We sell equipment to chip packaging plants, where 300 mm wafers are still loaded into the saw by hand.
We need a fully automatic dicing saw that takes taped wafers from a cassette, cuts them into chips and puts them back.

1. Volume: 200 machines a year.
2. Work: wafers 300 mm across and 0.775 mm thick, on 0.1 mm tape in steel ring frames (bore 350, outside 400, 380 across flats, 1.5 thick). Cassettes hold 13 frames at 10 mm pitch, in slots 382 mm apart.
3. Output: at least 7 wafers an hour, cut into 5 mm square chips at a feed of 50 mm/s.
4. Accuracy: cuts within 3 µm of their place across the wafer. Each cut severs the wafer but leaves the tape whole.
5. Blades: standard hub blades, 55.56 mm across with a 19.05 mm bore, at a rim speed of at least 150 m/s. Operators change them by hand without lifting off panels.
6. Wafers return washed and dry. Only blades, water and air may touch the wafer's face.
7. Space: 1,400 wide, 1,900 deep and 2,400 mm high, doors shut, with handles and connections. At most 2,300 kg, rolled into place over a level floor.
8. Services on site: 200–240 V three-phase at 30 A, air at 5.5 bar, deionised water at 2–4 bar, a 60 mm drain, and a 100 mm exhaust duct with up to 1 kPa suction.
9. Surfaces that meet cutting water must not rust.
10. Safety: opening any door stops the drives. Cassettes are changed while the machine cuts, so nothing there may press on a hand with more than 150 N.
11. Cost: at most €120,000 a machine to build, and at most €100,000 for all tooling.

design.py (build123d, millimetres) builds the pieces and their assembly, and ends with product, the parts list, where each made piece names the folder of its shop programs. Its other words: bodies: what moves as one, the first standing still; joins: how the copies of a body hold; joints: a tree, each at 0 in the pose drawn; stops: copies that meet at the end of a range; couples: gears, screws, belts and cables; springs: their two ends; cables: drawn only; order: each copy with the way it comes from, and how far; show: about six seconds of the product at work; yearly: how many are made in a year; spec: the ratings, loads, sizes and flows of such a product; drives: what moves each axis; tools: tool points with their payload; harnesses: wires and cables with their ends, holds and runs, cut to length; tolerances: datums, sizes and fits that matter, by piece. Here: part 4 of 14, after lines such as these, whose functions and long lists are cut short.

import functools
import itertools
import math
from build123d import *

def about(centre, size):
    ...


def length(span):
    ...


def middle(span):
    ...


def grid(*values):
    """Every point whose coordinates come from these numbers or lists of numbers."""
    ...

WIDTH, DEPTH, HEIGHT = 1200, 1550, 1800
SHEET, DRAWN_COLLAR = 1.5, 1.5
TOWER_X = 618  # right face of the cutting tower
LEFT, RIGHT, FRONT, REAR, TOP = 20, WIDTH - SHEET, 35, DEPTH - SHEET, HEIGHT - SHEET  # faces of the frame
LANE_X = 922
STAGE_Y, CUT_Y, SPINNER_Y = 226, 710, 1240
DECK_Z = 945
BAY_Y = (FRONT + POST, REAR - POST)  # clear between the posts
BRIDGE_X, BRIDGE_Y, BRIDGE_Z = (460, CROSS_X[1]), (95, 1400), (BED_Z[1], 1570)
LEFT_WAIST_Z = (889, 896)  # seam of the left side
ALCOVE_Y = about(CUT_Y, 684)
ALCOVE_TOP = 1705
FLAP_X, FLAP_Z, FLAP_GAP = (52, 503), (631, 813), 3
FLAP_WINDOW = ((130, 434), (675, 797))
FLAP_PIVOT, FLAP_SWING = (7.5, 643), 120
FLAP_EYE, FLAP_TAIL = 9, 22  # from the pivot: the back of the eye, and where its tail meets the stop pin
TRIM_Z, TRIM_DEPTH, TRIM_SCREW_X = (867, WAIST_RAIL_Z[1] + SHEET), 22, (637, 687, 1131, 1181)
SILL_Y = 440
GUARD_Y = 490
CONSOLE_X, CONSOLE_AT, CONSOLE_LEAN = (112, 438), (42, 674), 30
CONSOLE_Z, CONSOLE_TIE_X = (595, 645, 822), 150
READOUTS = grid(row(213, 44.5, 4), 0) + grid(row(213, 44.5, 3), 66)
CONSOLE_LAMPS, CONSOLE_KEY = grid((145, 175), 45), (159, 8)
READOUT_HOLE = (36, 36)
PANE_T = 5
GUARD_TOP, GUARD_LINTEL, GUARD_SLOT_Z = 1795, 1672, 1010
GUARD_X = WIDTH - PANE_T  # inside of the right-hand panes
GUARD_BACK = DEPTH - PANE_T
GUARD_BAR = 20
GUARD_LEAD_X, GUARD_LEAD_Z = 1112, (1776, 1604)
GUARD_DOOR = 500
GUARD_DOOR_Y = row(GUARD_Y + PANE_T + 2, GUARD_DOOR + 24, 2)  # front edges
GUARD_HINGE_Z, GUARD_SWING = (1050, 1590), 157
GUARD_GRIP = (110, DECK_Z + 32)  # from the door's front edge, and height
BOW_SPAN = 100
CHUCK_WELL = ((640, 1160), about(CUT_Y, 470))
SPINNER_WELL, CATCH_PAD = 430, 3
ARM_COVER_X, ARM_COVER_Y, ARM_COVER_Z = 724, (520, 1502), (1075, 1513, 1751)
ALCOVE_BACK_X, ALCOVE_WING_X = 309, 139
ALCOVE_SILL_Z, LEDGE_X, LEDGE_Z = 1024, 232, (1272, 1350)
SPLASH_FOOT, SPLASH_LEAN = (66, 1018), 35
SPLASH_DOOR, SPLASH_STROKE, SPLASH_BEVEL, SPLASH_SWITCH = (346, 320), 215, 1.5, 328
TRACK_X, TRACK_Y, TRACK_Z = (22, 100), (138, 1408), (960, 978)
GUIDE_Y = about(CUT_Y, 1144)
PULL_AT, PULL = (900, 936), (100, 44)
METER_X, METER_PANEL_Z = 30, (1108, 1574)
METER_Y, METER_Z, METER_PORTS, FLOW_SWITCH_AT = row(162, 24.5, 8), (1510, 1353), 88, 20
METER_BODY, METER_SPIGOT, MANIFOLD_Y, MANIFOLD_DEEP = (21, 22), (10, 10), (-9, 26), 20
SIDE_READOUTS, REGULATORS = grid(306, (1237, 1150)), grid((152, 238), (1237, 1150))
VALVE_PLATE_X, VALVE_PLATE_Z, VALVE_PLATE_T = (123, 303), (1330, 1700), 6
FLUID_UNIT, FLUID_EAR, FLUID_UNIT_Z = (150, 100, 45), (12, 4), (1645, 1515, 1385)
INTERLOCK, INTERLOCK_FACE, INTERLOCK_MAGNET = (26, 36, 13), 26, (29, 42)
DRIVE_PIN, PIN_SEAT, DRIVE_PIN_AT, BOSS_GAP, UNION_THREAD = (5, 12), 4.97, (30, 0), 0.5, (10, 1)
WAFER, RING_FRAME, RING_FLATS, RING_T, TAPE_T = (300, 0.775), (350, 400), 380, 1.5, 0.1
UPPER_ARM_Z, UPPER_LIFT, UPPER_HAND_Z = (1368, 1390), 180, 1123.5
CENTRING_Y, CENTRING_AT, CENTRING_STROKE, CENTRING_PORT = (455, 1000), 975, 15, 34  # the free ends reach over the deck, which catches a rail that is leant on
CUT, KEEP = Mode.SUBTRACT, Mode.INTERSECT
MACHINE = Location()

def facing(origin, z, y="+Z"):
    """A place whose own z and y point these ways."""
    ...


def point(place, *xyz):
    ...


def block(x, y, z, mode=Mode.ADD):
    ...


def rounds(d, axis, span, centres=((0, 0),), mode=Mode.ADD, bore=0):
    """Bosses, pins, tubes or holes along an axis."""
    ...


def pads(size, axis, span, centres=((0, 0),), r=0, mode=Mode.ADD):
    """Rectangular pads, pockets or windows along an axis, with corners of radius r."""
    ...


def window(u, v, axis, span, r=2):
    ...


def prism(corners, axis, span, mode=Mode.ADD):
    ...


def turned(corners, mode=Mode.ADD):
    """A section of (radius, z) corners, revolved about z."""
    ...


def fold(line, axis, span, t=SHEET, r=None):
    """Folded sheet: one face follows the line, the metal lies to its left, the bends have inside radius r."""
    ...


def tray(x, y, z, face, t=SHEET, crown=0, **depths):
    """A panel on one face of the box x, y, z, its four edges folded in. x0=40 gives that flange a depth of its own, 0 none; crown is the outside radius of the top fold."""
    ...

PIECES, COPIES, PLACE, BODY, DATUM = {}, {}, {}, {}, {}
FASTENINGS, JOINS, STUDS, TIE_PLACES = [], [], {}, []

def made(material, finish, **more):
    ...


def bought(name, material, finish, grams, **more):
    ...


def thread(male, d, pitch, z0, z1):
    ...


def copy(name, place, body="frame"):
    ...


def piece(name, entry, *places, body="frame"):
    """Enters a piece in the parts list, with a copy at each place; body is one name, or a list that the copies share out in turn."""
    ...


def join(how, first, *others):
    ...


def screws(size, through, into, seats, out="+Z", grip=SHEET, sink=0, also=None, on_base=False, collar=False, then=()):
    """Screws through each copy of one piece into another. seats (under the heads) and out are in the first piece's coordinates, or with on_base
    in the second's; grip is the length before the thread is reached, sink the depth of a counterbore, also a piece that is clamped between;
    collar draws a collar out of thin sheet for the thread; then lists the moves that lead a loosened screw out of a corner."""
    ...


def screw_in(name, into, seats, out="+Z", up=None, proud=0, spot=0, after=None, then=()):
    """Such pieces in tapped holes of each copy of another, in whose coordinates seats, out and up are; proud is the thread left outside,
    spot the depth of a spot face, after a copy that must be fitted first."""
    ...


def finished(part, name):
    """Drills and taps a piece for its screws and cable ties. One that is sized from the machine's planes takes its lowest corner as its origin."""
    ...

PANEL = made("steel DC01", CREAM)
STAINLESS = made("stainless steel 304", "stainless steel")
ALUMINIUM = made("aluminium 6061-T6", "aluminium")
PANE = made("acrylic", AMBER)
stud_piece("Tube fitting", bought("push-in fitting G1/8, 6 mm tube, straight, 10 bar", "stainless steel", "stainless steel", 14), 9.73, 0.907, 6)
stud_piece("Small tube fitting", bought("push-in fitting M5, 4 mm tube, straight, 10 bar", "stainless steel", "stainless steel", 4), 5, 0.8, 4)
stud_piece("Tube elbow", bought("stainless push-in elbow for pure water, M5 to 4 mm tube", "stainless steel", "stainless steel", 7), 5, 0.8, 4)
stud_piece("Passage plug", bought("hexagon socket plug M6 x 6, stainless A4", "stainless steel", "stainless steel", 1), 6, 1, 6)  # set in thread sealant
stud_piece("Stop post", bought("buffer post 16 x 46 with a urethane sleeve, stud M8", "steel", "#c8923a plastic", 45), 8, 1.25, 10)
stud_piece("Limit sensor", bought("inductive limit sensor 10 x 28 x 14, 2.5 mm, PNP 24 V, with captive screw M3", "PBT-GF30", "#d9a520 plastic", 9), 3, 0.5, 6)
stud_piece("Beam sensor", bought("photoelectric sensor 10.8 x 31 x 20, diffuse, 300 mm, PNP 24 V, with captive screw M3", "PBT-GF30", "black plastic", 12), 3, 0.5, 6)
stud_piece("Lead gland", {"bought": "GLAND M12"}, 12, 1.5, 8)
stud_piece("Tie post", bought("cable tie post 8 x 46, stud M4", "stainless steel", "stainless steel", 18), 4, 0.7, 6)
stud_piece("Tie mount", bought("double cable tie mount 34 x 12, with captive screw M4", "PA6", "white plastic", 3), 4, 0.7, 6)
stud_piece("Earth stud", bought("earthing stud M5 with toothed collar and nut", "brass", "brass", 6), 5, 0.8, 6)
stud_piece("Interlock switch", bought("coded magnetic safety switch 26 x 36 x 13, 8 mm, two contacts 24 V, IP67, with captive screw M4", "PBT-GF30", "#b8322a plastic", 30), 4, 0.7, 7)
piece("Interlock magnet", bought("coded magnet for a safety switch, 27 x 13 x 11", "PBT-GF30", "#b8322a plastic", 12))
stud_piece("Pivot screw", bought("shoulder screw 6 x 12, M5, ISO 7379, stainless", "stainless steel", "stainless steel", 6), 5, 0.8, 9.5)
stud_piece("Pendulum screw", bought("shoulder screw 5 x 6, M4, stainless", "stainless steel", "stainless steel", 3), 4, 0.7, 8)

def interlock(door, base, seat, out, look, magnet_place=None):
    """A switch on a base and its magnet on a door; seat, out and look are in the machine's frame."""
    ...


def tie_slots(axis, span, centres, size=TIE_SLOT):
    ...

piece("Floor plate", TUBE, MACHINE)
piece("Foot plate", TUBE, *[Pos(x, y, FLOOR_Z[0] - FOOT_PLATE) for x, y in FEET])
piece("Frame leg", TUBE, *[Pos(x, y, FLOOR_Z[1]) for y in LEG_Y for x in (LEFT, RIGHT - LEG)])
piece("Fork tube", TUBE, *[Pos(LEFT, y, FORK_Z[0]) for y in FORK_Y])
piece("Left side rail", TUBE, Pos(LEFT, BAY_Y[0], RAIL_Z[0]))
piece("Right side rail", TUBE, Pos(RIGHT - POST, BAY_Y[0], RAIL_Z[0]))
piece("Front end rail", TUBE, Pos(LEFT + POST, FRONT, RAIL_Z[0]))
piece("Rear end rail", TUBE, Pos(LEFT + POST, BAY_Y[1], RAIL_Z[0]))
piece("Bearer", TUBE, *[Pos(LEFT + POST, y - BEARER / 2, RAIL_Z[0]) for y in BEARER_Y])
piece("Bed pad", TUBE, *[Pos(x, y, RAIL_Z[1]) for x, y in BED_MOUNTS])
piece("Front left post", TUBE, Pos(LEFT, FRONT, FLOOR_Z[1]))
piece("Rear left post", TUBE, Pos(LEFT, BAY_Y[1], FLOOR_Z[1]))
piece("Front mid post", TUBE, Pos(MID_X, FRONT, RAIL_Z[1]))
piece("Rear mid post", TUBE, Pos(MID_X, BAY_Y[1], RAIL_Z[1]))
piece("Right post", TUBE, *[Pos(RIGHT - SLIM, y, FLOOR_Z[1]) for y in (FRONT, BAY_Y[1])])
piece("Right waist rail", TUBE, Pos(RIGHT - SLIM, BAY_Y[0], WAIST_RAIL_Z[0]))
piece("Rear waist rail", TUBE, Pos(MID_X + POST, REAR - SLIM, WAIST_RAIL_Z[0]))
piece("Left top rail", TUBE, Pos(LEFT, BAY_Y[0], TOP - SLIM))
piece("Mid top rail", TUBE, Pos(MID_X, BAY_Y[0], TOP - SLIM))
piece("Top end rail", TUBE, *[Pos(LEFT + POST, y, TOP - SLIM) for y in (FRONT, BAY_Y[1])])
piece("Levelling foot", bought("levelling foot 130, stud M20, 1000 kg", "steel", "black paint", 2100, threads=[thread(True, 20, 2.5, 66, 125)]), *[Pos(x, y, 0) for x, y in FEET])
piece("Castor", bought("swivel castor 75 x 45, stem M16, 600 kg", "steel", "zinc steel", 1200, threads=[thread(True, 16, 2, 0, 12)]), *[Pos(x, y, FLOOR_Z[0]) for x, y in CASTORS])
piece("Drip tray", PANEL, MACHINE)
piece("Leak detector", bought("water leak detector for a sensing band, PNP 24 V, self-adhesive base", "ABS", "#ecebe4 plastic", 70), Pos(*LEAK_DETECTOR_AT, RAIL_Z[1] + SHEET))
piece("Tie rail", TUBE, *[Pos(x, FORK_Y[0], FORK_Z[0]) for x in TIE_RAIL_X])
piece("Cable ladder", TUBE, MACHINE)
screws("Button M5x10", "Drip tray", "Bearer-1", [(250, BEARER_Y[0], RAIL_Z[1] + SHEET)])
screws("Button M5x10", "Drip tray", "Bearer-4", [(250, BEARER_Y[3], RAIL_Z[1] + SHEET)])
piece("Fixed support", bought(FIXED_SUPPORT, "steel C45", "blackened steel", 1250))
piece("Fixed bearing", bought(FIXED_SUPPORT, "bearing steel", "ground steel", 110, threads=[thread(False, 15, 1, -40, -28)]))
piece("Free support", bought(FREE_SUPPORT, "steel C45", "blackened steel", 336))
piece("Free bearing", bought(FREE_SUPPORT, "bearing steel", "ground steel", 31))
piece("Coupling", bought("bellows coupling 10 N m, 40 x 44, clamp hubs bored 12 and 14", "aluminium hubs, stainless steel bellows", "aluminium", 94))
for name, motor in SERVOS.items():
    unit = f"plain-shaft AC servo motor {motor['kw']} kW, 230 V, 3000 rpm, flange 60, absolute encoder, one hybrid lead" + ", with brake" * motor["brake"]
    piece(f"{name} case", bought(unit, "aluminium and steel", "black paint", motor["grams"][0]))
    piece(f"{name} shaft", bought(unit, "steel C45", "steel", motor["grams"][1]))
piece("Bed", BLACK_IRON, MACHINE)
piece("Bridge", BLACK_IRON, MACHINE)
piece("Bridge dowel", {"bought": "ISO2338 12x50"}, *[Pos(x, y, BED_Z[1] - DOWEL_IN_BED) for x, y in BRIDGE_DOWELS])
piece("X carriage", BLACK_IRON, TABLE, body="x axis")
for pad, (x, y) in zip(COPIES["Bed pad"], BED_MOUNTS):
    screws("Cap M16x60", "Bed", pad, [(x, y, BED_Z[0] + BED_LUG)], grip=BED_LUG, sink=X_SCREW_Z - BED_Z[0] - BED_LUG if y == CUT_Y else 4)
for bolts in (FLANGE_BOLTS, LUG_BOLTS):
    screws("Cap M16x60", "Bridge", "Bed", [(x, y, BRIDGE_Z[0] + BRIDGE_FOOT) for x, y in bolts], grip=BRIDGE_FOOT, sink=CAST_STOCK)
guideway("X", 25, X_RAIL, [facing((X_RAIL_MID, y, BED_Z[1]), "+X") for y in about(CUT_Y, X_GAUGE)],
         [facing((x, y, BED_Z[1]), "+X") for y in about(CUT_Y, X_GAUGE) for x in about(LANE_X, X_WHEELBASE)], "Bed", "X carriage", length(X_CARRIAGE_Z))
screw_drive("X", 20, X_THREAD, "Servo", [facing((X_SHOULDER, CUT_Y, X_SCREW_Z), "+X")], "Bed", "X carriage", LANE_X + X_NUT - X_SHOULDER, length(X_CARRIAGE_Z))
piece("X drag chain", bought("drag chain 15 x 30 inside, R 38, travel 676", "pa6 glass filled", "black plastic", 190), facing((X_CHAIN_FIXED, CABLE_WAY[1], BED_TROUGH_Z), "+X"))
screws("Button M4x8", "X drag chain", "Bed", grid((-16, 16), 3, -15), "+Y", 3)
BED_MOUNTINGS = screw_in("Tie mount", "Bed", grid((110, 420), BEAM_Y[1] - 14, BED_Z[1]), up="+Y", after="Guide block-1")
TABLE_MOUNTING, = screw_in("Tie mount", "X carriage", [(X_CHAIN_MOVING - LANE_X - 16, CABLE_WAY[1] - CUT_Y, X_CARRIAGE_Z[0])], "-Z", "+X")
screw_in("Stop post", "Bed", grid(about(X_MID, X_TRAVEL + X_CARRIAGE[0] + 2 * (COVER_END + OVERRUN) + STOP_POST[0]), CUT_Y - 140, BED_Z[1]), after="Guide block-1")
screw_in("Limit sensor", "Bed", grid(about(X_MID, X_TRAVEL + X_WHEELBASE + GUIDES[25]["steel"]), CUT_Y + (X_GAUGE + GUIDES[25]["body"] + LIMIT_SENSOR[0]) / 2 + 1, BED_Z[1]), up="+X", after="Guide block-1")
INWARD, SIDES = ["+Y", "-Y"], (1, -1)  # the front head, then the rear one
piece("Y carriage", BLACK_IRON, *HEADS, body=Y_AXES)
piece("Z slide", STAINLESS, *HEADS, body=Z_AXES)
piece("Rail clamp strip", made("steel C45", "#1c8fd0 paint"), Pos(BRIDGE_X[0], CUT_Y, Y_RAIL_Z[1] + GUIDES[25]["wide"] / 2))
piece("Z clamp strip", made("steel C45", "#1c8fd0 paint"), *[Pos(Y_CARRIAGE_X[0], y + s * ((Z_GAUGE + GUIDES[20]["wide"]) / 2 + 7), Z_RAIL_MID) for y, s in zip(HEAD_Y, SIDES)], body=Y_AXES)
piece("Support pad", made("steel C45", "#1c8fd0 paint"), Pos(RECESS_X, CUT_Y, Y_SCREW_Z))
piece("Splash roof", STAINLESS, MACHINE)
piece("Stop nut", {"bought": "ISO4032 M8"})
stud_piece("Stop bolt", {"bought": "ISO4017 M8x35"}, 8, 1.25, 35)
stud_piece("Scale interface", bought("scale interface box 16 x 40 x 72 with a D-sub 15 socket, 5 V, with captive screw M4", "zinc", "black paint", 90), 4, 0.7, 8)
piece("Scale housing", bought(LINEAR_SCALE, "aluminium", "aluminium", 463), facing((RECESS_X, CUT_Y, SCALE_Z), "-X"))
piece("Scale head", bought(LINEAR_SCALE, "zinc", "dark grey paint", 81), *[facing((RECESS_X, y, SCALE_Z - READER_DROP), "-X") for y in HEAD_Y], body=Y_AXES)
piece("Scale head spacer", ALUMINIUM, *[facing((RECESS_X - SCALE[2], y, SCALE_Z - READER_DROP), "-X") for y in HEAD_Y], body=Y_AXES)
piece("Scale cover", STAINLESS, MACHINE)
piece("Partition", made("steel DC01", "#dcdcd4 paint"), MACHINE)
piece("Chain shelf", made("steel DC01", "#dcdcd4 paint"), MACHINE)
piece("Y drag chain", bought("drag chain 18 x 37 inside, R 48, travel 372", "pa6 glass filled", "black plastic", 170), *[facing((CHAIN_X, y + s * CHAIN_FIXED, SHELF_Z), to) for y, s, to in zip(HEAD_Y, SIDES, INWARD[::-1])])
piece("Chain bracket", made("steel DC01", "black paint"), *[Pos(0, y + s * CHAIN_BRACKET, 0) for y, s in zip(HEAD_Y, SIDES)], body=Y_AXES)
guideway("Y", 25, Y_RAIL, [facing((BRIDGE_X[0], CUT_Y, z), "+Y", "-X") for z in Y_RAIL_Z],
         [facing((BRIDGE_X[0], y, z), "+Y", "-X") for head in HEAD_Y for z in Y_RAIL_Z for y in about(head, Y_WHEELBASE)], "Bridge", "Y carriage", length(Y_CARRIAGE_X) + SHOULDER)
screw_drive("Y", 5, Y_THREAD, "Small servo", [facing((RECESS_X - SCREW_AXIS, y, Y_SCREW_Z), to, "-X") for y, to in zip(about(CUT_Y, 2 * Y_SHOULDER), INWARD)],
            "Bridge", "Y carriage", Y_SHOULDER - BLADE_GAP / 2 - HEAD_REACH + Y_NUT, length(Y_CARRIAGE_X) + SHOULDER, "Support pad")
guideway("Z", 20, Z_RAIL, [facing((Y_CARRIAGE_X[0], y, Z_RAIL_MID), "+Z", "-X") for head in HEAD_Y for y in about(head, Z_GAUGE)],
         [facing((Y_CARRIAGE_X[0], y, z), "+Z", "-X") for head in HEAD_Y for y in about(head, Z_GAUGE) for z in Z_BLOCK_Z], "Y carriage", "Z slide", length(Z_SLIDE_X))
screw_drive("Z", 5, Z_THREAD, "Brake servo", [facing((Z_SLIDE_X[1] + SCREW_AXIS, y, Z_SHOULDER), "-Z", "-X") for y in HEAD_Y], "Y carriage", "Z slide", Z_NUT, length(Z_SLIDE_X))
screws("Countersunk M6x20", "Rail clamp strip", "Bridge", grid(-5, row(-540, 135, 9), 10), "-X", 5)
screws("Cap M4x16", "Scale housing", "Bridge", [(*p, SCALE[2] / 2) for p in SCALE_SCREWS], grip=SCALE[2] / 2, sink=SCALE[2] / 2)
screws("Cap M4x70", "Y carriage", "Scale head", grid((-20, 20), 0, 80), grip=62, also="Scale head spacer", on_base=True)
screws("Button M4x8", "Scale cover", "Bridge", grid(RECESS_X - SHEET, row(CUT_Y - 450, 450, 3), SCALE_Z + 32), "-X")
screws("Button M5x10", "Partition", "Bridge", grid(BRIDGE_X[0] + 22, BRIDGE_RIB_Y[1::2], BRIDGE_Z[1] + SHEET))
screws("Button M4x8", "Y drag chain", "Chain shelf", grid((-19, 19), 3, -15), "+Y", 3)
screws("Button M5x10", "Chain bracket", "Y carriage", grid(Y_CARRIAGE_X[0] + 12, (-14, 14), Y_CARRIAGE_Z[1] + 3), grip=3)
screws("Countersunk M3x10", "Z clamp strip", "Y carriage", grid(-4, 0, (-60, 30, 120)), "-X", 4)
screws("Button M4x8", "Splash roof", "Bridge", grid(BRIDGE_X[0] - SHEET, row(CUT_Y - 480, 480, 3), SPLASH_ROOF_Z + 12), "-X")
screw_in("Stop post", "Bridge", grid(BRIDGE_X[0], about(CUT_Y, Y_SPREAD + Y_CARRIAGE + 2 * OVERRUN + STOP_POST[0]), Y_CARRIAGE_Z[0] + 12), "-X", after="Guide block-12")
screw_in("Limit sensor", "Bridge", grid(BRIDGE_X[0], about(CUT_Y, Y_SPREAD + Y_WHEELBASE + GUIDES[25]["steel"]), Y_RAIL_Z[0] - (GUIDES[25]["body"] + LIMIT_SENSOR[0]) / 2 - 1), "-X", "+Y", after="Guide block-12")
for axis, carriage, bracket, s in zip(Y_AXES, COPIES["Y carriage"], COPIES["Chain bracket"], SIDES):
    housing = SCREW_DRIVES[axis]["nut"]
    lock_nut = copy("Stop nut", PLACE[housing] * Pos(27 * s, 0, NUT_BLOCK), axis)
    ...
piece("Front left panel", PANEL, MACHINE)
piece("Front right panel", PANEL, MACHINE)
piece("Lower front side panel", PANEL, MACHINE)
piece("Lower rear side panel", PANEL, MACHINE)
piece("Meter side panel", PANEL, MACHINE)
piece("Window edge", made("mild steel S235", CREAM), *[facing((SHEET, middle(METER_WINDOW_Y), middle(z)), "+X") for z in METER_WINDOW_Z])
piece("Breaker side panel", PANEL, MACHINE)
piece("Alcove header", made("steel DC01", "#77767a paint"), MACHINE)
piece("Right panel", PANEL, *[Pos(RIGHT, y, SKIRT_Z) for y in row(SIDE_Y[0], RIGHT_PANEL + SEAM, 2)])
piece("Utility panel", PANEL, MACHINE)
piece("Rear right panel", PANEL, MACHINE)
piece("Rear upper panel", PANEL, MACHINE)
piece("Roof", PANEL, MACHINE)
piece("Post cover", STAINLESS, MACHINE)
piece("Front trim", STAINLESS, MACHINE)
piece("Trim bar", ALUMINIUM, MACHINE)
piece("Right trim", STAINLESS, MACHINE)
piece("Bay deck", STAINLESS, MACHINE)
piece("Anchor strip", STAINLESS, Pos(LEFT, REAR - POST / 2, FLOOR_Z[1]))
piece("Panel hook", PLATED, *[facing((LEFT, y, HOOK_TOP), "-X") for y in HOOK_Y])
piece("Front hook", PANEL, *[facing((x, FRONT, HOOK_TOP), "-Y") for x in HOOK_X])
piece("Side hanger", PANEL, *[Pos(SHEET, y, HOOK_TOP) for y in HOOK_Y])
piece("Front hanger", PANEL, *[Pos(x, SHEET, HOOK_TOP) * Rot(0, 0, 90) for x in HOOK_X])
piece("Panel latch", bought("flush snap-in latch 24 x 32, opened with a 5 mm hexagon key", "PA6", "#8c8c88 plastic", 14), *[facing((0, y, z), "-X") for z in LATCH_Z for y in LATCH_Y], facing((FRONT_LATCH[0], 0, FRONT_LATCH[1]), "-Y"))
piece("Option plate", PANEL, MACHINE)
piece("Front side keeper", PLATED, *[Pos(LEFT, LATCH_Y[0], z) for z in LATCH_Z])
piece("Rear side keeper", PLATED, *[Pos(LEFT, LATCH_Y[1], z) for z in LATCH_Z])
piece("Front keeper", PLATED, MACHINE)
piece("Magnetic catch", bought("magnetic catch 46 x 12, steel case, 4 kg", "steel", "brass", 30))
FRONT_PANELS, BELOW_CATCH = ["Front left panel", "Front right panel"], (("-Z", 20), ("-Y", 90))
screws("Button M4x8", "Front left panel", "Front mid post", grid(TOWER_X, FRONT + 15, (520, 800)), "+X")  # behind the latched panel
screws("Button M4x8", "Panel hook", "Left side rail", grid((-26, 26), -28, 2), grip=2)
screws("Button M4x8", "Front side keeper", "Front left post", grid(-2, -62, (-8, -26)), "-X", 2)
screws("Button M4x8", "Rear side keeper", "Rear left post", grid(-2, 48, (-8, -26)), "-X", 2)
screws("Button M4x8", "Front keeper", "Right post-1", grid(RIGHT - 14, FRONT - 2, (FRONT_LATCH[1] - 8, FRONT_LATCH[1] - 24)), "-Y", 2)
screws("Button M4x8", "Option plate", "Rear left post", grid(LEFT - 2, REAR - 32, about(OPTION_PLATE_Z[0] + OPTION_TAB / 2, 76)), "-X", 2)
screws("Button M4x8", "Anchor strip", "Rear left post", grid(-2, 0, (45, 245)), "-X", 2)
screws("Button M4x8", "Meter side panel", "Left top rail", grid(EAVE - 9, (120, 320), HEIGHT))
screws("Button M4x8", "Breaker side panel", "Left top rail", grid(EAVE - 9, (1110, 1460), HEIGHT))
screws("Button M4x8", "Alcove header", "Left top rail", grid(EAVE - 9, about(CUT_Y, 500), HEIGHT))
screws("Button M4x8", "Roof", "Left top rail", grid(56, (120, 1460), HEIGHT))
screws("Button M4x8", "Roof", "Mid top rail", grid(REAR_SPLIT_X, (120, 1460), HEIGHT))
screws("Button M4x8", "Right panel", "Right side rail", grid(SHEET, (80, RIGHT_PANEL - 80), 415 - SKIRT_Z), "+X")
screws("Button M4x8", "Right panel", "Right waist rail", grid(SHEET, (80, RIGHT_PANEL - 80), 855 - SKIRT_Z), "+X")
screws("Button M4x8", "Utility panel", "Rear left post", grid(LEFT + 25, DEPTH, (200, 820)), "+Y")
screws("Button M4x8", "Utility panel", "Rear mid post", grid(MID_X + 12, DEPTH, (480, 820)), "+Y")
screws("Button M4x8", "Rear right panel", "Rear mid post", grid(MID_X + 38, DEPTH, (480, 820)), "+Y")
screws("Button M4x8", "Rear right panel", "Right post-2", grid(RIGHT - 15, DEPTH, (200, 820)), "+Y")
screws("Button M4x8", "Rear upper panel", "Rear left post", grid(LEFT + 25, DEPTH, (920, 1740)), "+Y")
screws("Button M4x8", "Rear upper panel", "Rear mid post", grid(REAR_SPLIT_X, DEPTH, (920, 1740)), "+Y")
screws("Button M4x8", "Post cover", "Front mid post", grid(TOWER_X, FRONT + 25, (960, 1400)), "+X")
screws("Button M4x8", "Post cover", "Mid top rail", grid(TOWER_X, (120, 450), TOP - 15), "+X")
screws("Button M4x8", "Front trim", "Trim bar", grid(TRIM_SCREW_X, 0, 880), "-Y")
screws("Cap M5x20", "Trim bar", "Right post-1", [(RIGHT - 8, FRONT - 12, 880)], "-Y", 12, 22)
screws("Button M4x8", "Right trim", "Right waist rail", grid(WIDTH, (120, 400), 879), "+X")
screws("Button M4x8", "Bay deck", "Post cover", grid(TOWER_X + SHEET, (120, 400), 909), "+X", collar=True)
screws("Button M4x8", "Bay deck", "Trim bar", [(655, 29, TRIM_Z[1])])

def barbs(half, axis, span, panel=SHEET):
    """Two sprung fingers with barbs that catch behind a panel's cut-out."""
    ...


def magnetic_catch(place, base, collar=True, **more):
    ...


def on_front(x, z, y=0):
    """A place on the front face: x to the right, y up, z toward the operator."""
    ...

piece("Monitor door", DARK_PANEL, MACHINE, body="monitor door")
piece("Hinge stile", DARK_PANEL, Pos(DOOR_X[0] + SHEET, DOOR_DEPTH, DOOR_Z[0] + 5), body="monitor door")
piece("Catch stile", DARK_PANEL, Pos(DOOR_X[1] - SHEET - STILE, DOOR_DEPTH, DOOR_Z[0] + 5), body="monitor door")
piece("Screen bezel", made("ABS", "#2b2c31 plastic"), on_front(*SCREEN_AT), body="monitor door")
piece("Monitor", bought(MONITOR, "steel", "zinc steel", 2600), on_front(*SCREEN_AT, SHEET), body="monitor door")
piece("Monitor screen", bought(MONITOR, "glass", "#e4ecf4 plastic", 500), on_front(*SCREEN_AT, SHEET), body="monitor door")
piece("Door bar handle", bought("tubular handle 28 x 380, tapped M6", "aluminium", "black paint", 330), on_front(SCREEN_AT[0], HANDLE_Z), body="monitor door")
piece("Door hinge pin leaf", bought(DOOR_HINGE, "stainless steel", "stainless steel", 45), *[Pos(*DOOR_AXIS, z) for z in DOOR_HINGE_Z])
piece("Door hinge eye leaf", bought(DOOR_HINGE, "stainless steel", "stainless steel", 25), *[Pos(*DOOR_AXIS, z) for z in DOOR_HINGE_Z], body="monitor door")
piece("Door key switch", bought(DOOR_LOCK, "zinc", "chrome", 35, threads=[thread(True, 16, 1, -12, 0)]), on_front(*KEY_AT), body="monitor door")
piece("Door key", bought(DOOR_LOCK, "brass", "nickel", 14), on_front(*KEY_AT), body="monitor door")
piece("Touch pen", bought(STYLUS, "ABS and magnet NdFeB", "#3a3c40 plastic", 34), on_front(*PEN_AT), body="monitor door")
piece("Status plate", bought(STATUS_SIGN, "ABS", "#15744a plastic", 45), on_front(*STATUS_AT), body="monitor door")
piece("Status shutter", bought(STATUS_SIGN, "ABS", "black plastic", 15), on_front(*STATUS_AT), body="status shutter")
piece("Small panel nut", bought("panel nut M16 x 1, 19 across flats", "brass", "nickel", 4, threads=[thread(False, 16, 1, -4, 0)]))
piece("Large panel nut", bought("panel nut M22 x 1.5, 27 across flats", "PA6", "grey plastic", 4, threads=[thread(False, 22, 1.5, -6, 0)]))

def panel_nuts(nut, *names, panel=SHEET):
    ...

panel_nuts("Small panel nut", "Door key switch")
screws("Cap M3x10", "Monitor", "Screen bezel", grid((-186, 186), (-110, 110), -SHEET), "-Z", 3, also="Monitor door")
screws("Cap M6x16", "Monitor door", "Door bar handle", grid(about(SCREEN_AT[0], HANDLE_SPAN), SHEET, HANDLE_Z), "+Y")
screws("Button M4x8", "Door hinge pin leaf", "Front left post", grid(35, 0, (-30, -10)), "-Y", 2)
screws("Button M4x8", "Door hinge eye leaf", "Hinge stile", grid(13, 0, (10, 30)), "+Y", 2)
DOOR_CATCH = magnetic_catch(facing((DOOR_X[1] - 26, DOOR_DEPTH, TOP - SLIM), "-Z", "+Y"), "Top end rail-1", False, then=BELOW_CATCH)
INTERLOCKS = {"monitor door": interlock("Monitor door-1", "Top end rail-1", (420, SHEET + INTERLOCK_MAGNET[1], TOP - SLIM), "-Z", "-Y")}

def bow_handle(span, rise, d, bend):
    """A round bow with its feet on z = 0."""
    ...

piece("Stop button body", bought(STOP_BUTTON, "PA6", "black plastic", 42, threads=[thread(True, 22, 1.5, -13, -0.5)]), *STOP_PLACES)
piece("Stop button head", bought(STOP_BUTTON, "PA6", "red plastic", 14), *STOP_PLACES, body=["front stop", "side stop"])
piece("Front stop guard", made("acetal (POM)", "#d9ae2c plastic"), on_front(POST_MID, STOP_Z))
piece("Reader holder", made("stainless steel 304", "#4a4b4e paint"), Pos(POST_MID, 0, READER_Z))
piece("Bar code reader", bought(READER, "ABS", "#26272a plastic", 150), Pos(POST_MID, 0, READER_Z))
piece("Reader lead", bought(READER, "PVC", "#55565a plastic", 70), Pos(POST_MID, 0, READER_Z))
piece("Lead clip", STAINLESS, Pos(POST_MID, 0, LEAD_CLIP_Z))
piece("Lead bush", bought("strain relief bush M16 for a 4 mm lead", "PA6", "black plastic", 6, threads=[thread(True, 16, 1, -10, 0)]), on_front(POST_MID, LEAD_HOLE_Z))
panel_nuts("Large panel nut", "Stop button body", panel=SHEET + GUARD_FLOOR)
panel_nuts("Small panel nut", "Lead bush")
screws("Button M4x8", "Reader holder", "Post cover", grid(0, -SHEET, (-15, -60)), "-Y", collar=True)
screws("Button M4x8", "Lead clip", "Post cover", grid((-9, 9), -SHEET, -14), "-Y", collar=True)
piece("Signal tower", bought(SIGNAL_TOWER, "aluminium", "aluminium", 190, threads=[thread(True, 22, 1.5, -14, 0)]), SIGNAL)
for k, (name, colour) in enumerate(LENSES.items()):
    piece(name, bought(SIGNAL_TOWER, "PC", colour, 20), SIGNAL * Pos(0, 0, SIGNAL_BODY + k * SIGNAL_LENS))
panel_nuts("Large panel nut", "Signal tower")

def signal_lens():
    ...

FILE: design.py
def make_green_lens():
    return signal_lens()


def make_amber_lens():
    return signal_lens()


def make_red_lens():
    return signal_lens()


# ---------------------------------------------------------------- gauge console and its flap

LEAN = math.radians(CONSOLE_LEAN)
CONSOLE = facing((0, *CONSOLE_AT), (0, -math.cos(LEAN), math.sin(LEAN)), (0, math.sin(LEAN), math.cos(LEAN)))
PRESSURE_SWITCH = "digital pressure switch with panel clip, -1 to 10 bar, 24 V"
SWITCH_PLACES = [CONSOLE * Pos(*p) for p in READOUTS] + [facing((METER_X, *p), "-X") for p in SIDE_READOUTS]
piece("Gauge flap", PANEL, MACHINE, body="gauge flap")
piece("Flap lug", PANEL, Pos(FLAP_X[0] - FLAP_GAP - 3, *FLAP_PIVOT), Pos(FLAP_X[1] + FLAP_GAP + 3, *FLAP_PIVOT))
FLAP_STOP = Vector(FLAP_EYE + DRIVE_PIN[0] / 2, -FLAP_TAIL).rotate(Axis.Z, FLAP_SWING)
LUG_HOLES = [(0, 0), (round(FLAP_STOP.X, 2), round(FLAP_STOP.Y, 2))]  # pivot and stop
piece("Dowel pin", {"bought": "ISO2338 5x12"} | STAINLESS)
FLAP_PINS = [copy("Dowel pin", Pos(x, *FLAP_PIVOT) * facing((0, *hole), to)) for hole in LUG_HOLES for x, to in zip(about(middle(FLAP_X), length(FLAP_X) + 2 * FLAP_GAP + 12), ("+X", "-X"))]
piece("Flap eye", PANEL, Pos(FLAP_X[0] + 0.3, *FLAP_PIVOT), Pos(FLAP_X[1] - 0.3, *FLAP_PIVOT), body="gauge flap")
piece("Gauge console", made("steel DC01", "#8a8580 paint"), MACHINE)
piece("Console cheek", made("steel DC01", "#8a8580 paint"), *[Pos(x, 0, CONSOLE_Z[1]) for x in (CONSOLE_X[0] - SHEET, CONSOLE_X[1])])
piece("Pressure switch", bought(PRESSURE_SWITCH, "PA6", "#a9a6a0 plastic", 45), *SWITCH_PLACES)
piece("Green lamp", bought("snap-in pilot lamp 16 mm, green LED, 24 V", "PC", "#8fd42c plastic", 9), *[CONSOLE * Pos(*p) for p in CONSOLE_LAMPS])
piece("Power key switch", bought("key switch 22 mm, off - on - start, 24 V", "zinc", "#303134 paint", 60, threads=[thread(True, 22, 1.5, -13, 0)]), CONSOLE * Pos(*CONSOLE_KEY))
join("snap", "Green lamp", "Gauge console")
panel_nuts("Large panel nut", "Power key switch")
join("weld", "Front left panel", "Gauge console", "Flap lug")
join("weld", "Console cheek", "Gauge console")
join("weld", "Flap eye", "Gauge flap")
join("press", FLAP_PINS, COPIES["Flap lug"] * 2)
join("snap", COPIES["Pressure switch"][:len(READOUTS)], "Gauge console")
FLAP_CATCH = magnetic_catch(facing((middle(FLAP_X), SHEET, CONSOLE_Z[2]), "-Z", "+Y"), "Gauge console", then=BELOW_CATCH)


def console_y(z):
    return CONSOLE_AT[0] + (z - CONSOLE_AT[1]) * math.tan(LEAN)


def make_gauge_flap():
    with BuildPart() as flap:
        pads((length(FLAP_X), length(FLAP_Z)), "Y", (0, SHEET), [(middle(FLAP_X), middle(FLAP_Z))], 1)
        window(*FLAP_WINDOW, "Y", (0, SHEET), 1)
    return finished(flap, "Gauge flap")


def make_flap_lug():
    with BuildPart() as lug:
        prism([(SHEET - FLAP_PIVOT[0], -90), (4, -90, 3), (21, 20, 20), (4, 130, 3), (SHEET - FLAP_PIVOT[0], 130)], "X", (-3, 3))
        rounds(PIN_SEAT, "X", (-3, 3), LUG_HOLES, CUT)
    return lug.part


def make_flap_eye():
    front, foot = SHEET - FLAP_PIVOT[0], FLAP_Z[0] - FLAP_PIVOT[1]
    with BuildPart() as eye:
        prism([(front, foot), (front + 3, foot - 2), (front + 3, -FLAP_TAIL - 3, 2), (FLAP_EYE, -FLAP_TAIL - 3, 2), (FLAP_EYE, 30), (2, 158, 3), (front, 158)], "X", (-3, 3))
        rounds(DRIVE_PIN[0] + 0.2, "X", (-3, 3), mode=CUT)
    return eye.part


def make_gauge_console():
    foot, knee, top = CONSOLE_Z
    with BuildPart() as console:
        fold([(SHEET, top + 24), (SHEET, top), (console_y(top), top), (console_y(knee), knee), (console_y(knee), foot), (SHEET, foot), (SHEET, foot - 22)], "X", CONSOLE_X)
        with BuildSketch(Plane(CONSOLE)):
            with Locations(*READOUTS):
                Rectangle(*READOUT_HOLE)
            with Locations(*CONSOLE_LAMPS):
                Circle(8.1)
            with Locations(CONSOLE_KEY):
                Circle(11.15)
        extrude(amount=2, both=True, mode=CUT)
        tie_slots("Y", about(console_y(knee), 6), grid(CONSOLE_TIE_X, (foot + 11, foot + 25, foot + 39)))
    return finished(console, "Gauge console")


def make_console_cheek():
    _, knee, top = CONSOLE_Z
    with BuildPart() as cheek:
        prism([(5, 0), (console_y(knee) + 3, 0), (console_y(top) + 3, top - knee + 2), (5, top - knee + 2)], "X", (0, SHEET))
    return cheek.part


def make_pressure_switch():
    with BuildPart() as case:
        pads((41, 41), "Z", (0, 3), r=2)
        pads((31, 31), "Z", (3, 5), r=1.5)
        pads((25, 15), "Z", (4.4, 5), [(0, 4)], 1, CUT)  # display
        pads((7, 4), "Z", (5, 5.8), grid((-9, 0, 9), -10), 1)
        pads((READOUT_HOLE[0] - 0.2, READOUT_HOLE[1] - 0.2), "Z", (-26, 0))
        barbs(READOUT_HOLE[0] / 2, "Y", (-6, 6))
        rounds(10, "Z", (-36, -26), bore=4)
    return case.part


def panel_lamp(lens):
    with BuildPart() as lamp:
        turned([(0, -30), (6, -30), (6, -12), (8, -12), (8, 0), (lens / 2 + 1, 0), (lens / 2 + 1, 3), (lens / 2, 3), (lens / 2, 9, 4), (0, 9)])
        barbs(8.1, "Y", (-2, 2))
    return lamp.part


def make_green_lamp():
    return panel_lamp(17)


def make_power_key_switch():
    with BuildPart() as switch:
        turned([(0, -42), (10, -42), (10, -13), (11, -13), (11, 0), (15, 0), (14, 9, 2), (8, 9), (8, 12), (0, 12)])
        block((-1, 1), (-4, 4), (4, 12), CUT)
    return switch.part


# ---------------------------------------------------------------- deck and guard

GUARD_HINGE = "block hinge 40 x 44, pin 4, for 5 mm panes"
GUARD_DOORS = ["front guard door", "rear guard door"]
HINGE_PLACES = [Pos(WIDTH + 4, y + GUARD_DOOR + 1, z) for y in GUARD_DOOR_Y for z in GUARD_HINGE_Z]
piece("Deck", STAINLESS, MACHINE)
piece("Guard corner post", ALUMINIUM, Pos(GUARD_X, GUARD_Y + PANE_T, DECK_Z))
piece("Guard hinge post", ALUMINIUM, *[Pos(GUARD_X, y + GUARD_DOOR + 4, DECK_Z) for y in GUARD_DOOR_Y])
piece("Guard cleat", ALUMINIUM, MACHINE)
piece("Guard front pane", PANE, MACHINE)
piece("Guard top pane", PANE, MACHINE)
piece("Guard side pane", PANE, MACHINE)
piece("Guard rear pane", PANE, MACHINE)
piece("Guard door", PANE, *[Pos(GUARD_X, y, DECK_Z) for y in GUARD_DOOR_Y], body=GUARD_DOORS)
piece("Guard door strike", made("stainless steel 430", "stainless steel"), *[Pos(GUARD_X, y + GUARD_GRIP[0], GUARD_GRIP[1]) for y in GUARD_DOOR_Y], body=GUARD_DOORS)
piece("Bow handle", bought("bow handle 12 x 100, tapped M4", "stainless steel", "chrome", 110), *[facing((WIDTH, y + GUARD_GRIP[0], GUARD_GRIP[1]), "+X") for y in GUARD_DOOR_Y], body=GUARD_DOORS)
piece("Guard hinge block", bought(GUARD_HINGE, "zinc", "black paint", 40), *HINGE_PLACES)
piece("Guard hinge leaf", bought(GUARD_HINGE, "zinc", "black paint", 22), *HINGE_PLACES, body=GUARD_DOORS)
piece("Lower arm cover", PANEL, MACHINE)
piece("Middle arm cover", PANEL, MACHINE)
piece("Upper arm cover", PANEL, MACHINE)

screws("Button M4x8", "Deck", "Right waist rail", grid(WIDTH, (520, 1000, 1460), 879), "+X")
screws("Button M4x8", "Deck", "Rear waist rail", grid((680, 1120), DEPTH, 879), "+Y")
screws("Cap M6x16", "Deck", "Guard corner post", [(GUARD_X - 15, GUARD_Y + PANE_T + 10, DECK_Z - SHEET)], "-Z")
for post in COPIES["Guard hinge post"]:
    screws("Cap M6x16", "Deck", post, [point(PLACE[post], -10, 10, -SHEET)], "-Z")
    screws("Button M4x12", "Guard side pane", post, [point(PLACE[post], PANE_T, 10, 1730 - DECK_Z)], "+X", PANE_T)
screws("Cap M5x20", "Guard cleat", "Mid top rail", grid(TOWER_X - SHEET + 14, (560, 1440), GUARD_TOP - 15), "+X", 14, 6)
screws("Button M4x12", "Guard top pane", "Guard cleat", grid(TOWER_X + 10, (600, 1400), GUARD_TOP), grip=PANE_T)
GUARD_EARTH_SCREW = FASTENINGS[-1]["screws"][0]
PANE_MOUNTINGS = screw_in("Tie mount", "Guard front pane", grid(GUARD_LEAD_X, GUARD_Y, GUARD_LEAD_Z), "-Y", "+Z")
screws("Button M4x12", "Guard front pane", "Guard corner post", grid(GUARD_X - 15, GUARD_Y, (1060, 1620)), "-Y", PANE_T)
screws("Button M4x12", "Guard rear pane", "Guard hinge post-2", grid(GUARD_X - 10, DEPTH, (1000, 1650)), "+Y", PANE_T)
screws("Button M4x12", "Guard door strike", "Bow handle", grid(-2, about(0, BOW_SPAN), 0), "-X", 7, also="Guard door")
screws("Cap M4x16", "Guard hinge block", "Guard hinge post", grid(0, 13, (-12, 12)), "+X", 9)
screws("Button M4x8", "Guard door", "Guard hinge leaf", grid(-4 - PANE_T, -14, (-12, 12)), "-X", PANE_T, on_base=True)
join("glue", "Guard top pane", "Guard front pane", "Guard side pane", "Guard rear pane")  # solvent cement
join("glue", "Guard side pane", "Guard front pane", "Guard rear pane")
piece("Catch pad", STAINLESS, *[facing((GUARD_X - 2, y + GUARD_GRIP[0], DECK_Z - SHEET), "+Z", "-X") for y in GUARD_DOOR_Y])
join("weld", "Catch pad", "Deck")  # spot welds
GUARD_CATCHES = [magnetic_catch(PLACE[pad] * Pos(0, 0, SHEET), pad, False, grip=2 * SHEET, also="Deck") for pad in COPIES["Catch pad"]]
GUARD_SWITCHES = grid(GUARD_X - (INTERLOCK[0] + 1) / 2, (GUARD_Y + PANE_T + GUARD_BAR, GUARD_DOOR_Y[1]))
for name, door, post, at in zip(GUARD_DOORS, COPIES["Guard door"], ("Guard corner post-1", "Guard hinge post-1"), GUARD_SWITCHES):
    INTERLOCKS[name] = interlock(door, post, (*at, DECK_Z + 60), "+Y", "+Z")

def make_deck():
    with BuildPart() as deck:
        tray((TOWER_X + 0.5, WIDTH), (SILL_Y, DEPTH), (TRIM_Z[0], DECK_Z), "+Z", x0=0, y0=DECK_Z - TRIM_Z[1])
        window(*CHUCK_WELL, "Z", (DECK_Z - SHEET, DECK_Z), 20)
        rounds(SPINNER_WELL, "Z", (DECK_Z - SHEET, DECK_Z), [(LANE_X, SPINNER_Y)], CUT)
        rounds(14, "Z", (DECK_Z - SHEET, DECK_Z), [(x, y + INTERLOCK[2] / 2) for x, y in GUARD_SWITCHES] + grid(about(LANE_X, RING_FLATS + 2 * CENTRING_PORT), CENTRING_AT), CUT)
    return finished(deck, "Deck")


def make_catch_pad():
    with BuildPart() as pad:
        pads((60, 16), "Z", (-CATCH_PAD, 0), [(0, 28)], 2)
    return finished(pad, "Catch pad")


def make_guard_corner_post():
    with BuildPart() as post:
        block((-30.5, -0.5), (0, GUARD_BAR), (0, GUARD_LINTEL - DECK_Z))
    return finished(post, "Guard corner post")


def make_guard_hinge_post():
    with BuildPart() as post:
        block((-GUARD_BAR, 0), (0, GUARD_BAR), (0, GUARD_TOP - PANE_T - DECK_Z))
    return finished(post, "Guard hinge post")


def make_guard_cleat():
    with BuildPart() as cleat:
        block((TOWER_X - SHEET, TOWER_X - SHEET + GUARD_BAR), (GUARD_Y + PANE_T, GUARD_BACK), (GUARD_TOP - PANE_T - GUARD_BAR, GUARD_TOP - PANE_T))
    return finished(cleat, "Guard cleat")


def make_guard_front_pane():
    with BuildPart() as pane:
        block((TOWER_X + 0.5, WIDTH), (GUARD_Y, GUARD_Y + PANE_T), (DECK_Z + 1, GUARD_TOP - PANE_T))
        window(about(LANE_X, 450), (DECK_Z - 20, GUARD_SLOT_Z), "Y", (GUARD_Y, GUARD_Y + PANE_T), 8)  # the ring frames pass here
    return finished(pane, "Guard front pane")


def make_guard_top_pane():
    with BuildPart() as pane:
        block((TOWER_X + 0.5, WIDTH), (GUARD_Y, DEPTH), (GUARD_TOP - PANE_T, GUARD_TOP))
    return finished(pane, "Guard top pane")


def make_guard_side_pane():
    with BuildPart() as pane:
        block((GUARD_X, WIDTH), (GUARD_Y + PANE_T, GUARD_BACK), (GUARD_LINTEL, GUARD_TOP - PANE_T))
    return finished(pane, "Guard side pane")


def make_guard_rear_pane():
    with BuildPart() as pane:
        block((TOWER_X + 0.5, WIDTH), (GUARD_BACK, DEPTH), (DECK_Z + 1, GUARD_TOP - PANE_T))
    return finished(pane, "Guard rear pane")


def make_guard_door():
    with BuildPart() as door:
        block((0, PANE_T), (0, GUARD_DOOR), (3, GUARD_LINTEL - DECK_Z - 3))
    return finished(door, "Guard door")


def make_guard_door_strike():
    with BuildPart() as strike:
        pads((BOW_SPAN + 30, 44), "X", (-2, 0), [(0, -8)], 3)
    return finished(strike, "Guard door strike")


def make_bow_handle():
    with BuildPart() as handle:
        bow_handle(BOW_SPAN, 32, 12, 14)
    return finished(handle, "Bow handle")


def make_guard_hinge_block():
    with BuildPart() as leaf:
        block((-9, 0), (4.5, 22), (-20, 20))
        for z in ((-20, -10), (10, 20)):
            rounds(7.6, "Z", z)
            block((-3, 0), (0, 5), z)
        rounds(4, "Z", (-10, 10))
    return finished(leaf, "Guard hinge block")


def make_guard_hinge_leaf():
    with BuildPart() as leaf:
        block((-4, 0), (-22, -4.5), (-20, 20))
        rounds(7.6, "Z", (-10, 9.8))
        block((-3, 0), (-5, 0), (-10, 9.8))
        rounds(4.1, "Z", (-10, 10), mode=CUT)
    return finished(leaf, "Guard hinge leaf")


for name, front, rear in (("Lower arm cover", (1200, 1340), 1220), ("Middle arm cover", 1450, 1450), ("Upper arm cover", 1555, (1555, 1720))):
    screws("Button M4x8", name, "Bridge", grid(BRIDGE_X[1] + SHEET, ARM_COVER_Y[0] - 14, front), "+X", then=(("+X", 150), ("-Y", 520)))
    screws("Button M4x8", name, "Rear mid post", grid(TOWER_X, ARM_COVER_Y[1] + 14, rear), "+X")


def arm_cover(z):
    (y0, y1), wall, post = ARM_COVER_Y, BRIDGE_X[1] + SHEET, TOWER_X
    fold([(wall, y0 - 24), (wall, y0), (ARM_COVER_X, y0), (ARM_COVER_X, y1), (post, y1), (post, y1 + 24)], "Z", z)


def make_lower_arm_cover():
    with BuildPart() as cover:
        arm_cover((ARM_COVER_Z[0], UPPER_ARM_Z[0] - 5))
    return finished(cover, "Lower arm cover")


def make_middle_arm_cover():
    with BuildPart() as cover:
        arm_cover((UPPER_ARM_Z[0] - 5, ARM_COVER_Z[1] - 1))
        window((CUT_Y - 45, SPINNER_Y + 95), (UPPER_ARM_Z[0] - 15, UPPER_ARM_Z[1] + 5), "X", about(ARM_COVER_X, 6), 6)
    return finished(cover, "Middle arm cover")


def make_upper_arm_cover():
    with BuildPart() as cover:
        arm_cover((ARM_COVER_Z[1] + 1, ARM_COVER_Z[2]))
    return finished(cover, "Upper arm cover")


# ---------------------------------------------------------------- alcove and splash doors

SLOPE = math.radians(SPLASH_LEAN)
# The plane of the splash doors: x toward the front, y up the slope, z outward
SPLASH = facing((SPLASH_FOOT[0], CUT_Y, SPLASH_FOOT[1]), (-math.cos(SLOPE), 0, math.sin(SLOPE)), (math.sin(SLOPE), 0, math.cos(SLOPE)))
SPLASH_DOORS = ["front splash door", "rear splash door"]
SPLASH_PLACES = [SPLASH * Pos(0, SPLASH_DOOR[1] / 2) * Rot(0, 0, a) for a in (0, 180)]
ALCOVE_INSIDE = (ALCOVE_Y[0] + SHEET, ALCOVE_Y[1] - SHEET)
piece("Alcove wall", STAINLESS, *[Pos(0, y, ALCOVE_SILL_Z) for y in (ALCOVE_Y[0], ALCOVE_INSIDE[1])])
piece("Alcove sill", STAINLESS, MACHINE)
piece("Alcove ledge", STAINLESS, MACHINE)
piece("Alcove ceiling", STAINLESS, MACHINE)
piece("Alcove back", STAINLESS, MACHINE)
piece("Door track", STAINLESS, MACHINE)
piece("Lower door guide", made("acetal (POM)", "#9a9a96 plastic"), MACHINE)
piece("Upper door guide", made("acetal (POM)", "#9a9a96 plastic"), MACHINE)
piece("Splash door", made("PC", "#7a5428 clear"), *SPLASH_PLACES, body=SPLASH_DOORS)
piece("Recessed pull", bought("recessed pull 106 x 50, snap-in", "ABS", "#85857f plastic", 18), facing((0, *PULL_AT), "-X"))
SPLASH_HANDLES = [copy("Bow handle", p * Pos(24, 0, PANE_T / 2) * Rot(0, 0, 90), body) for p, body in zip(SPLASH_PLACES, SPLASH_DOORS)]

for wall in COPIES["Alcove wall"]:
    join("weld", wall, "Alcove sill", "Alcove ledge", "Alcove ceiling", "Door track")  # TIG
join("snap", "Recessed pull", "Alcove sill")
screws("Button M4x8", "Alcove ceiling", "Left top rail", grid(LEFT - SHEET, about(CUT_Y, 600), TOP - 15), "-X")
screws("Button M4x8", "Alcove back", "Alcove ceiling", grid(ALCOVE_BACK_X - SHEET, about(CUT_Y, 500), ALCOVE_TOP - 14), "-X", collar=True)
screws("Button M4x12", "Door track", "Lower door guide", grid(70, about(CUT_Y, 660), TRACK_Z[0]), "-Z")
screws("Button M4x12", "Alcove ledge", "Upper door guide", grid(LEDGE_X, about(CUT_Y, 600), LEDGE_Z[0] + 22), "-X")
screws("Button M4x12", "Splash door", SPLASH_HANDLES, grid(24, about(0, BOW_SPAN), -PANE_T / 2), "-Z", PANE_T)
for name, door, side in zip(SPLASH_DOORS, COPIES["Splash door"], SIDES):
    INTERLOCKS[name] = interlock(door, "Upper door guide-1", (LEDGE_X + SHEET + 25, CUT_Y - side * SPLASH_SWITCH, LEDGE_Z[0] + 15), "+X", "-Z",
                                 SPLASH * facing((side * SPLASH_SWITCH, SPLASH_DOOR[1] - 28, -PANE_T / 2 - INTERLOCK_MAGNET[1]), "+Y"))


def splash_x(z):
    return SPLASH_FOOT[0] + (z - SPLASH_FOOT[1]) * math.tan(SLOPE)


def make_alcove_wall():
    corners = [(0, LEFT_WAIST_Z[1]), (TRACK_X[0], LEFT_WAIST_Z[1]), (TRACK_X[0], TRACK_Z[1] + 4), (55, TRACK_Z[1] + 4), (55, ALCOVE_SILL_Z + 2), (splash_x(ALCOVE_SILL_Z) - 6, ALCOVE_SILL_Z + 2), (LEDGE_X, LEDGE_Z[0] - 6),
               (LEDGE_X, LEDGE_Z[0] + 48), (ALCOVE_BACK_X, LEDGE_Z[0] + 48), (ALCOVE_BACK_X, ALCOVE_TOP + SHEET), (0, ALCOVE_TOP + SHEET)]
    with BuildPart() as wall:
        prism([(x, z - ALCOVE_SILL_Z) for x, z in corners], "Y", (0, SHEET))
    return wall.part


def make_alcove_sill():
    with BuildPart() as sill:
        fold([(55, ALCOVE_SILL_Z), (0, ALCOVE_SILL_Z), (0, LEFT_WAIST_Z[1])], "Y", ALCOVE_INSIDE)
        pads(PULL, "X", (0, SHEET), [PULL_AT], mode=CUT)
    return finished(sill, "Alcove sill")


def make_alcove_ledge():
    with BuildPart() as ledge:
        fold([(ALCOVE_BACK_X + 2, LEDGE_Z[1]), (LEDGE_X, LEDGE_Z[1]), (LEDGE_X, LEDGE_Z[0])], "Y", ALCOVE_INSIDE)
    return finished(ledge, "Alcove ledge")


def make_alcove_ceiling():
    with BuildPart() as ceiling:
        fold([(LEFT - SHEET, TOP - 4), (LEFT - SHEET, ALCOVE_TOP), (ALCOVE_BACK_X, ALCOVE_TOP), (ALCOVE_BACK_X, ALCOVE_TOP - 24)], "Y", ALCOVE_INSIDE)
    return finished(ceiling, "Alcove ceiling")


def make_alcove_back():
    y0, y1 = ALCOVE_INSIDE[0] + 2, ALCOVE_INSIDE[1] - 2
    with BuildPart() as back:
        fold([(ALCOVE_WING_X, y0), (ALCOVE_BACK_X, y0), (ALCOVE_BACK_X, y1), (ALCOVE_WING_X, y1)], "Z", (LEDGE_Z[1], ALCOVE_TOP - 2))
    return finished(back, "Alcove back")


def make_door_track():
    (x0, x1), (z0, z1) = TRACK_X, TRACK_Z
    with BuildPart() as track:
        fold([(x0, z1), (x0, z0), (x1, z0), (x1, z1)], "Y", TRACK_Y)
    return finished(track, "Door track")


def door_grooves():
    """One blind groove for each door: its ends are the stops."""
    reach = SPLASH_DOOR[0] + SPLASH_STROKE
    with Locations(*[SPLASH * Pos(s * (1 + reach / 2), 0) for s in (-1, 1)]):
        Box(reach, SPLASH_DOOR[1] + 0.5, PANE_T + 0.4, align=(Align.CENTER, Align.MIN, Align.CENTER), mode=CUT)


def make_lower_door_guide():
    with BuildPart() as guide:
        block((56, 81), GUIDE_Y, (TRACK_Z[0] + SHEET, ALCOVE_SILL_Z + 1))
        door_grooves()
    return finished(guide, "Lower door guide")


def make_upper_door_guide():
    with BuildPart() as guide:
        block((LEDGE_X + SHEET, LEDGE_X + SHEET + 25), GUIDE_Y, (LEDGE_Z[0], LEDGE_Z[0] + 30))
        door_grooves()
    return finished(guide, "Upper door guide")

def make_splash_door():
    with BuildPart() as door:
        block((1, 1 + SPLASH_DOOR[0]), about(0, SPLASH_DOOR[1]), about(0, PANE_T))
        chamfer(door.edges().filter_by(Plane.XY), SPLASH_BEVEL)  # clears the routed corners of its grooves
    return finished(door, "Splash door")


def make_recessed_pull():
    with BuildPart() as cup:
        pads((PULL[0] + 6, PULL[1] + 6), "Z", (0, 1.5), r=2)
        pads((PULL[0] - 0.2, PULL[1] - 0.2), "Z", (-15, 0))
        barbs(PULL[0] / 2, "Y", (-8, 8))
        pads((PULL[0] - 9, PULL[1] - 4), "Z", (-13, 1.5), r=2, mode=CUT)
    return cup.part


# ---------------------------------------------------------------- flow meters and regulators

GALLERIES = ((4, 7, 6, 5), (0, 3, 2, 1))  # the stations on each gallery of a manifold; the first has the inlet behind it. Spare meters stay shut
piece("Meter panel", STAINLESS, MACHINE)
piece("Flow meter", bought("float flow meter 0.2 to 3 l/min with needle valve, acrylic, stem 10, push-in 4", "acrylic", "clear", 70),
      *[facing((METER_X, *p), "-X") for p in grid(METER_Y, METER_Z[0]) + grid(METER_Y[:3], METER_Z[1])])
piece("Cooling meter", bought("float flow meter 0.5 to 5 l/min with flow switch, acrylic, stem 10, push-in 6", "acrylic", "clear", 70), *[facing((METER_X, y, METER_Z[1]), "-X") for y in METER_Y[6:]])
piece("Meter manifold", bought("water manifold, two galleries, eight self-closing push-in sockets 10, 7 bar", "PVDF", "#e6e4da plastic", 190), *[facing((METER_X, METER_Y[0], z - METER_PORTS / 2), "-X") for z in METER_Z])
METERS = {"cutting": COPIES["Flow meter"][:len(METER_Y)], "washing": COPIES["Flow meter"][len(METER_Y):], "cooling": COPIES["Cooling meter"]}
screws("Button M4x8", "Meter panel", "Meter manifold", grid((0, METER_Y[0] - METER_Y[-1]), MANIFOLD_Y[1] - 7, 0), on_base=True)
join("press", METERS["cutting"], "Meter manifold-1")  # the sockets' collets grip the stems
join("press", METERS["washing"] + METERS["cooling"], "Meter manifold-2")
piece("Flow meter knob", bought("push-on knob 15 for a needle valve", "PA6", "#3f74d8 plastic", 8), *[PLACE[c] for c in COPIES["Flow meter"]])
piece("Meter blank", made("ABS", "#d6d2bf plastic"), *[facing((METER_X, y, METER_Z[1]), "-X") for y in METER_Y[3:6]])
piece("Air regulator", bought("panel air regulator 0.5 to 7 bar, push-in 6", "PA6", "black plastic", 90, threads=[thread(True, 22, 1.5, -13, 0)]), *[facing((METER_X, *p), "-X") for p in REGULATORS])
panel_nuts("Large panel nut", "Air regulator")
join("press", "Flow meter knob", "Flow meter")  # they turn the needles of the bought meters
join("snap", COPIES["Pressure switch"][len(READOUTS):], "Meter panel")
screws("Button M5x10", "Meter panel", "Front left post", grid(52, BAY_Y[0] + SHEET, (1190, 1440)), "+Y", then=(("+X", 60), ("-Y", 120)))
screws("Button M4x12", "Meter panel", "Meter blank", [(0, 0, -SHEET)], "-Z", on_base=True)

FLUID_UNITS = {"Air filter unit": ("air service unit: 5 micron filter, oil filter and distributor, 10 bar, push-in 12 and 6", "aluminium", "#9aa0a6 paint", 1100),
               "Valve terminal": ("valve terminal with six 5/2 solenoid valves and five vacuum ejectors, 24 V 1 W coils, D-sub 25", "aluminium", "#c9ccd0 plastic", 1400),
               "Water valve block": ("pure water manifold with four pilot solenoid valves, check valves and return gallery, 24 V 1 W coils, 7 bar", "PVDF", "#e6e4da plastic", 1200)}
VALVE_FACE_Y = ALCOVE_Y[0] - VALVE_PLATE_T
piece("Valve plate", STAINLESS, MACHINE)
join("weld", "Valve plate", "Alcove wall-1")
for (name, unit), z in zip(FLUID_UNITS.items(), FLUID_UNIT_Z):
    piece(name, bought(*unit), on_front(middle(VALVE_PLATE_X), z, VALVE_FACE_Y))
    screws("Button M4x8", name, "Valve plate", grid(about(0, FLUID_UNIT[0] + FLUID_EAR[0]), 0, FLUID_EAR[1]), grip=FLUID_EAR[1])
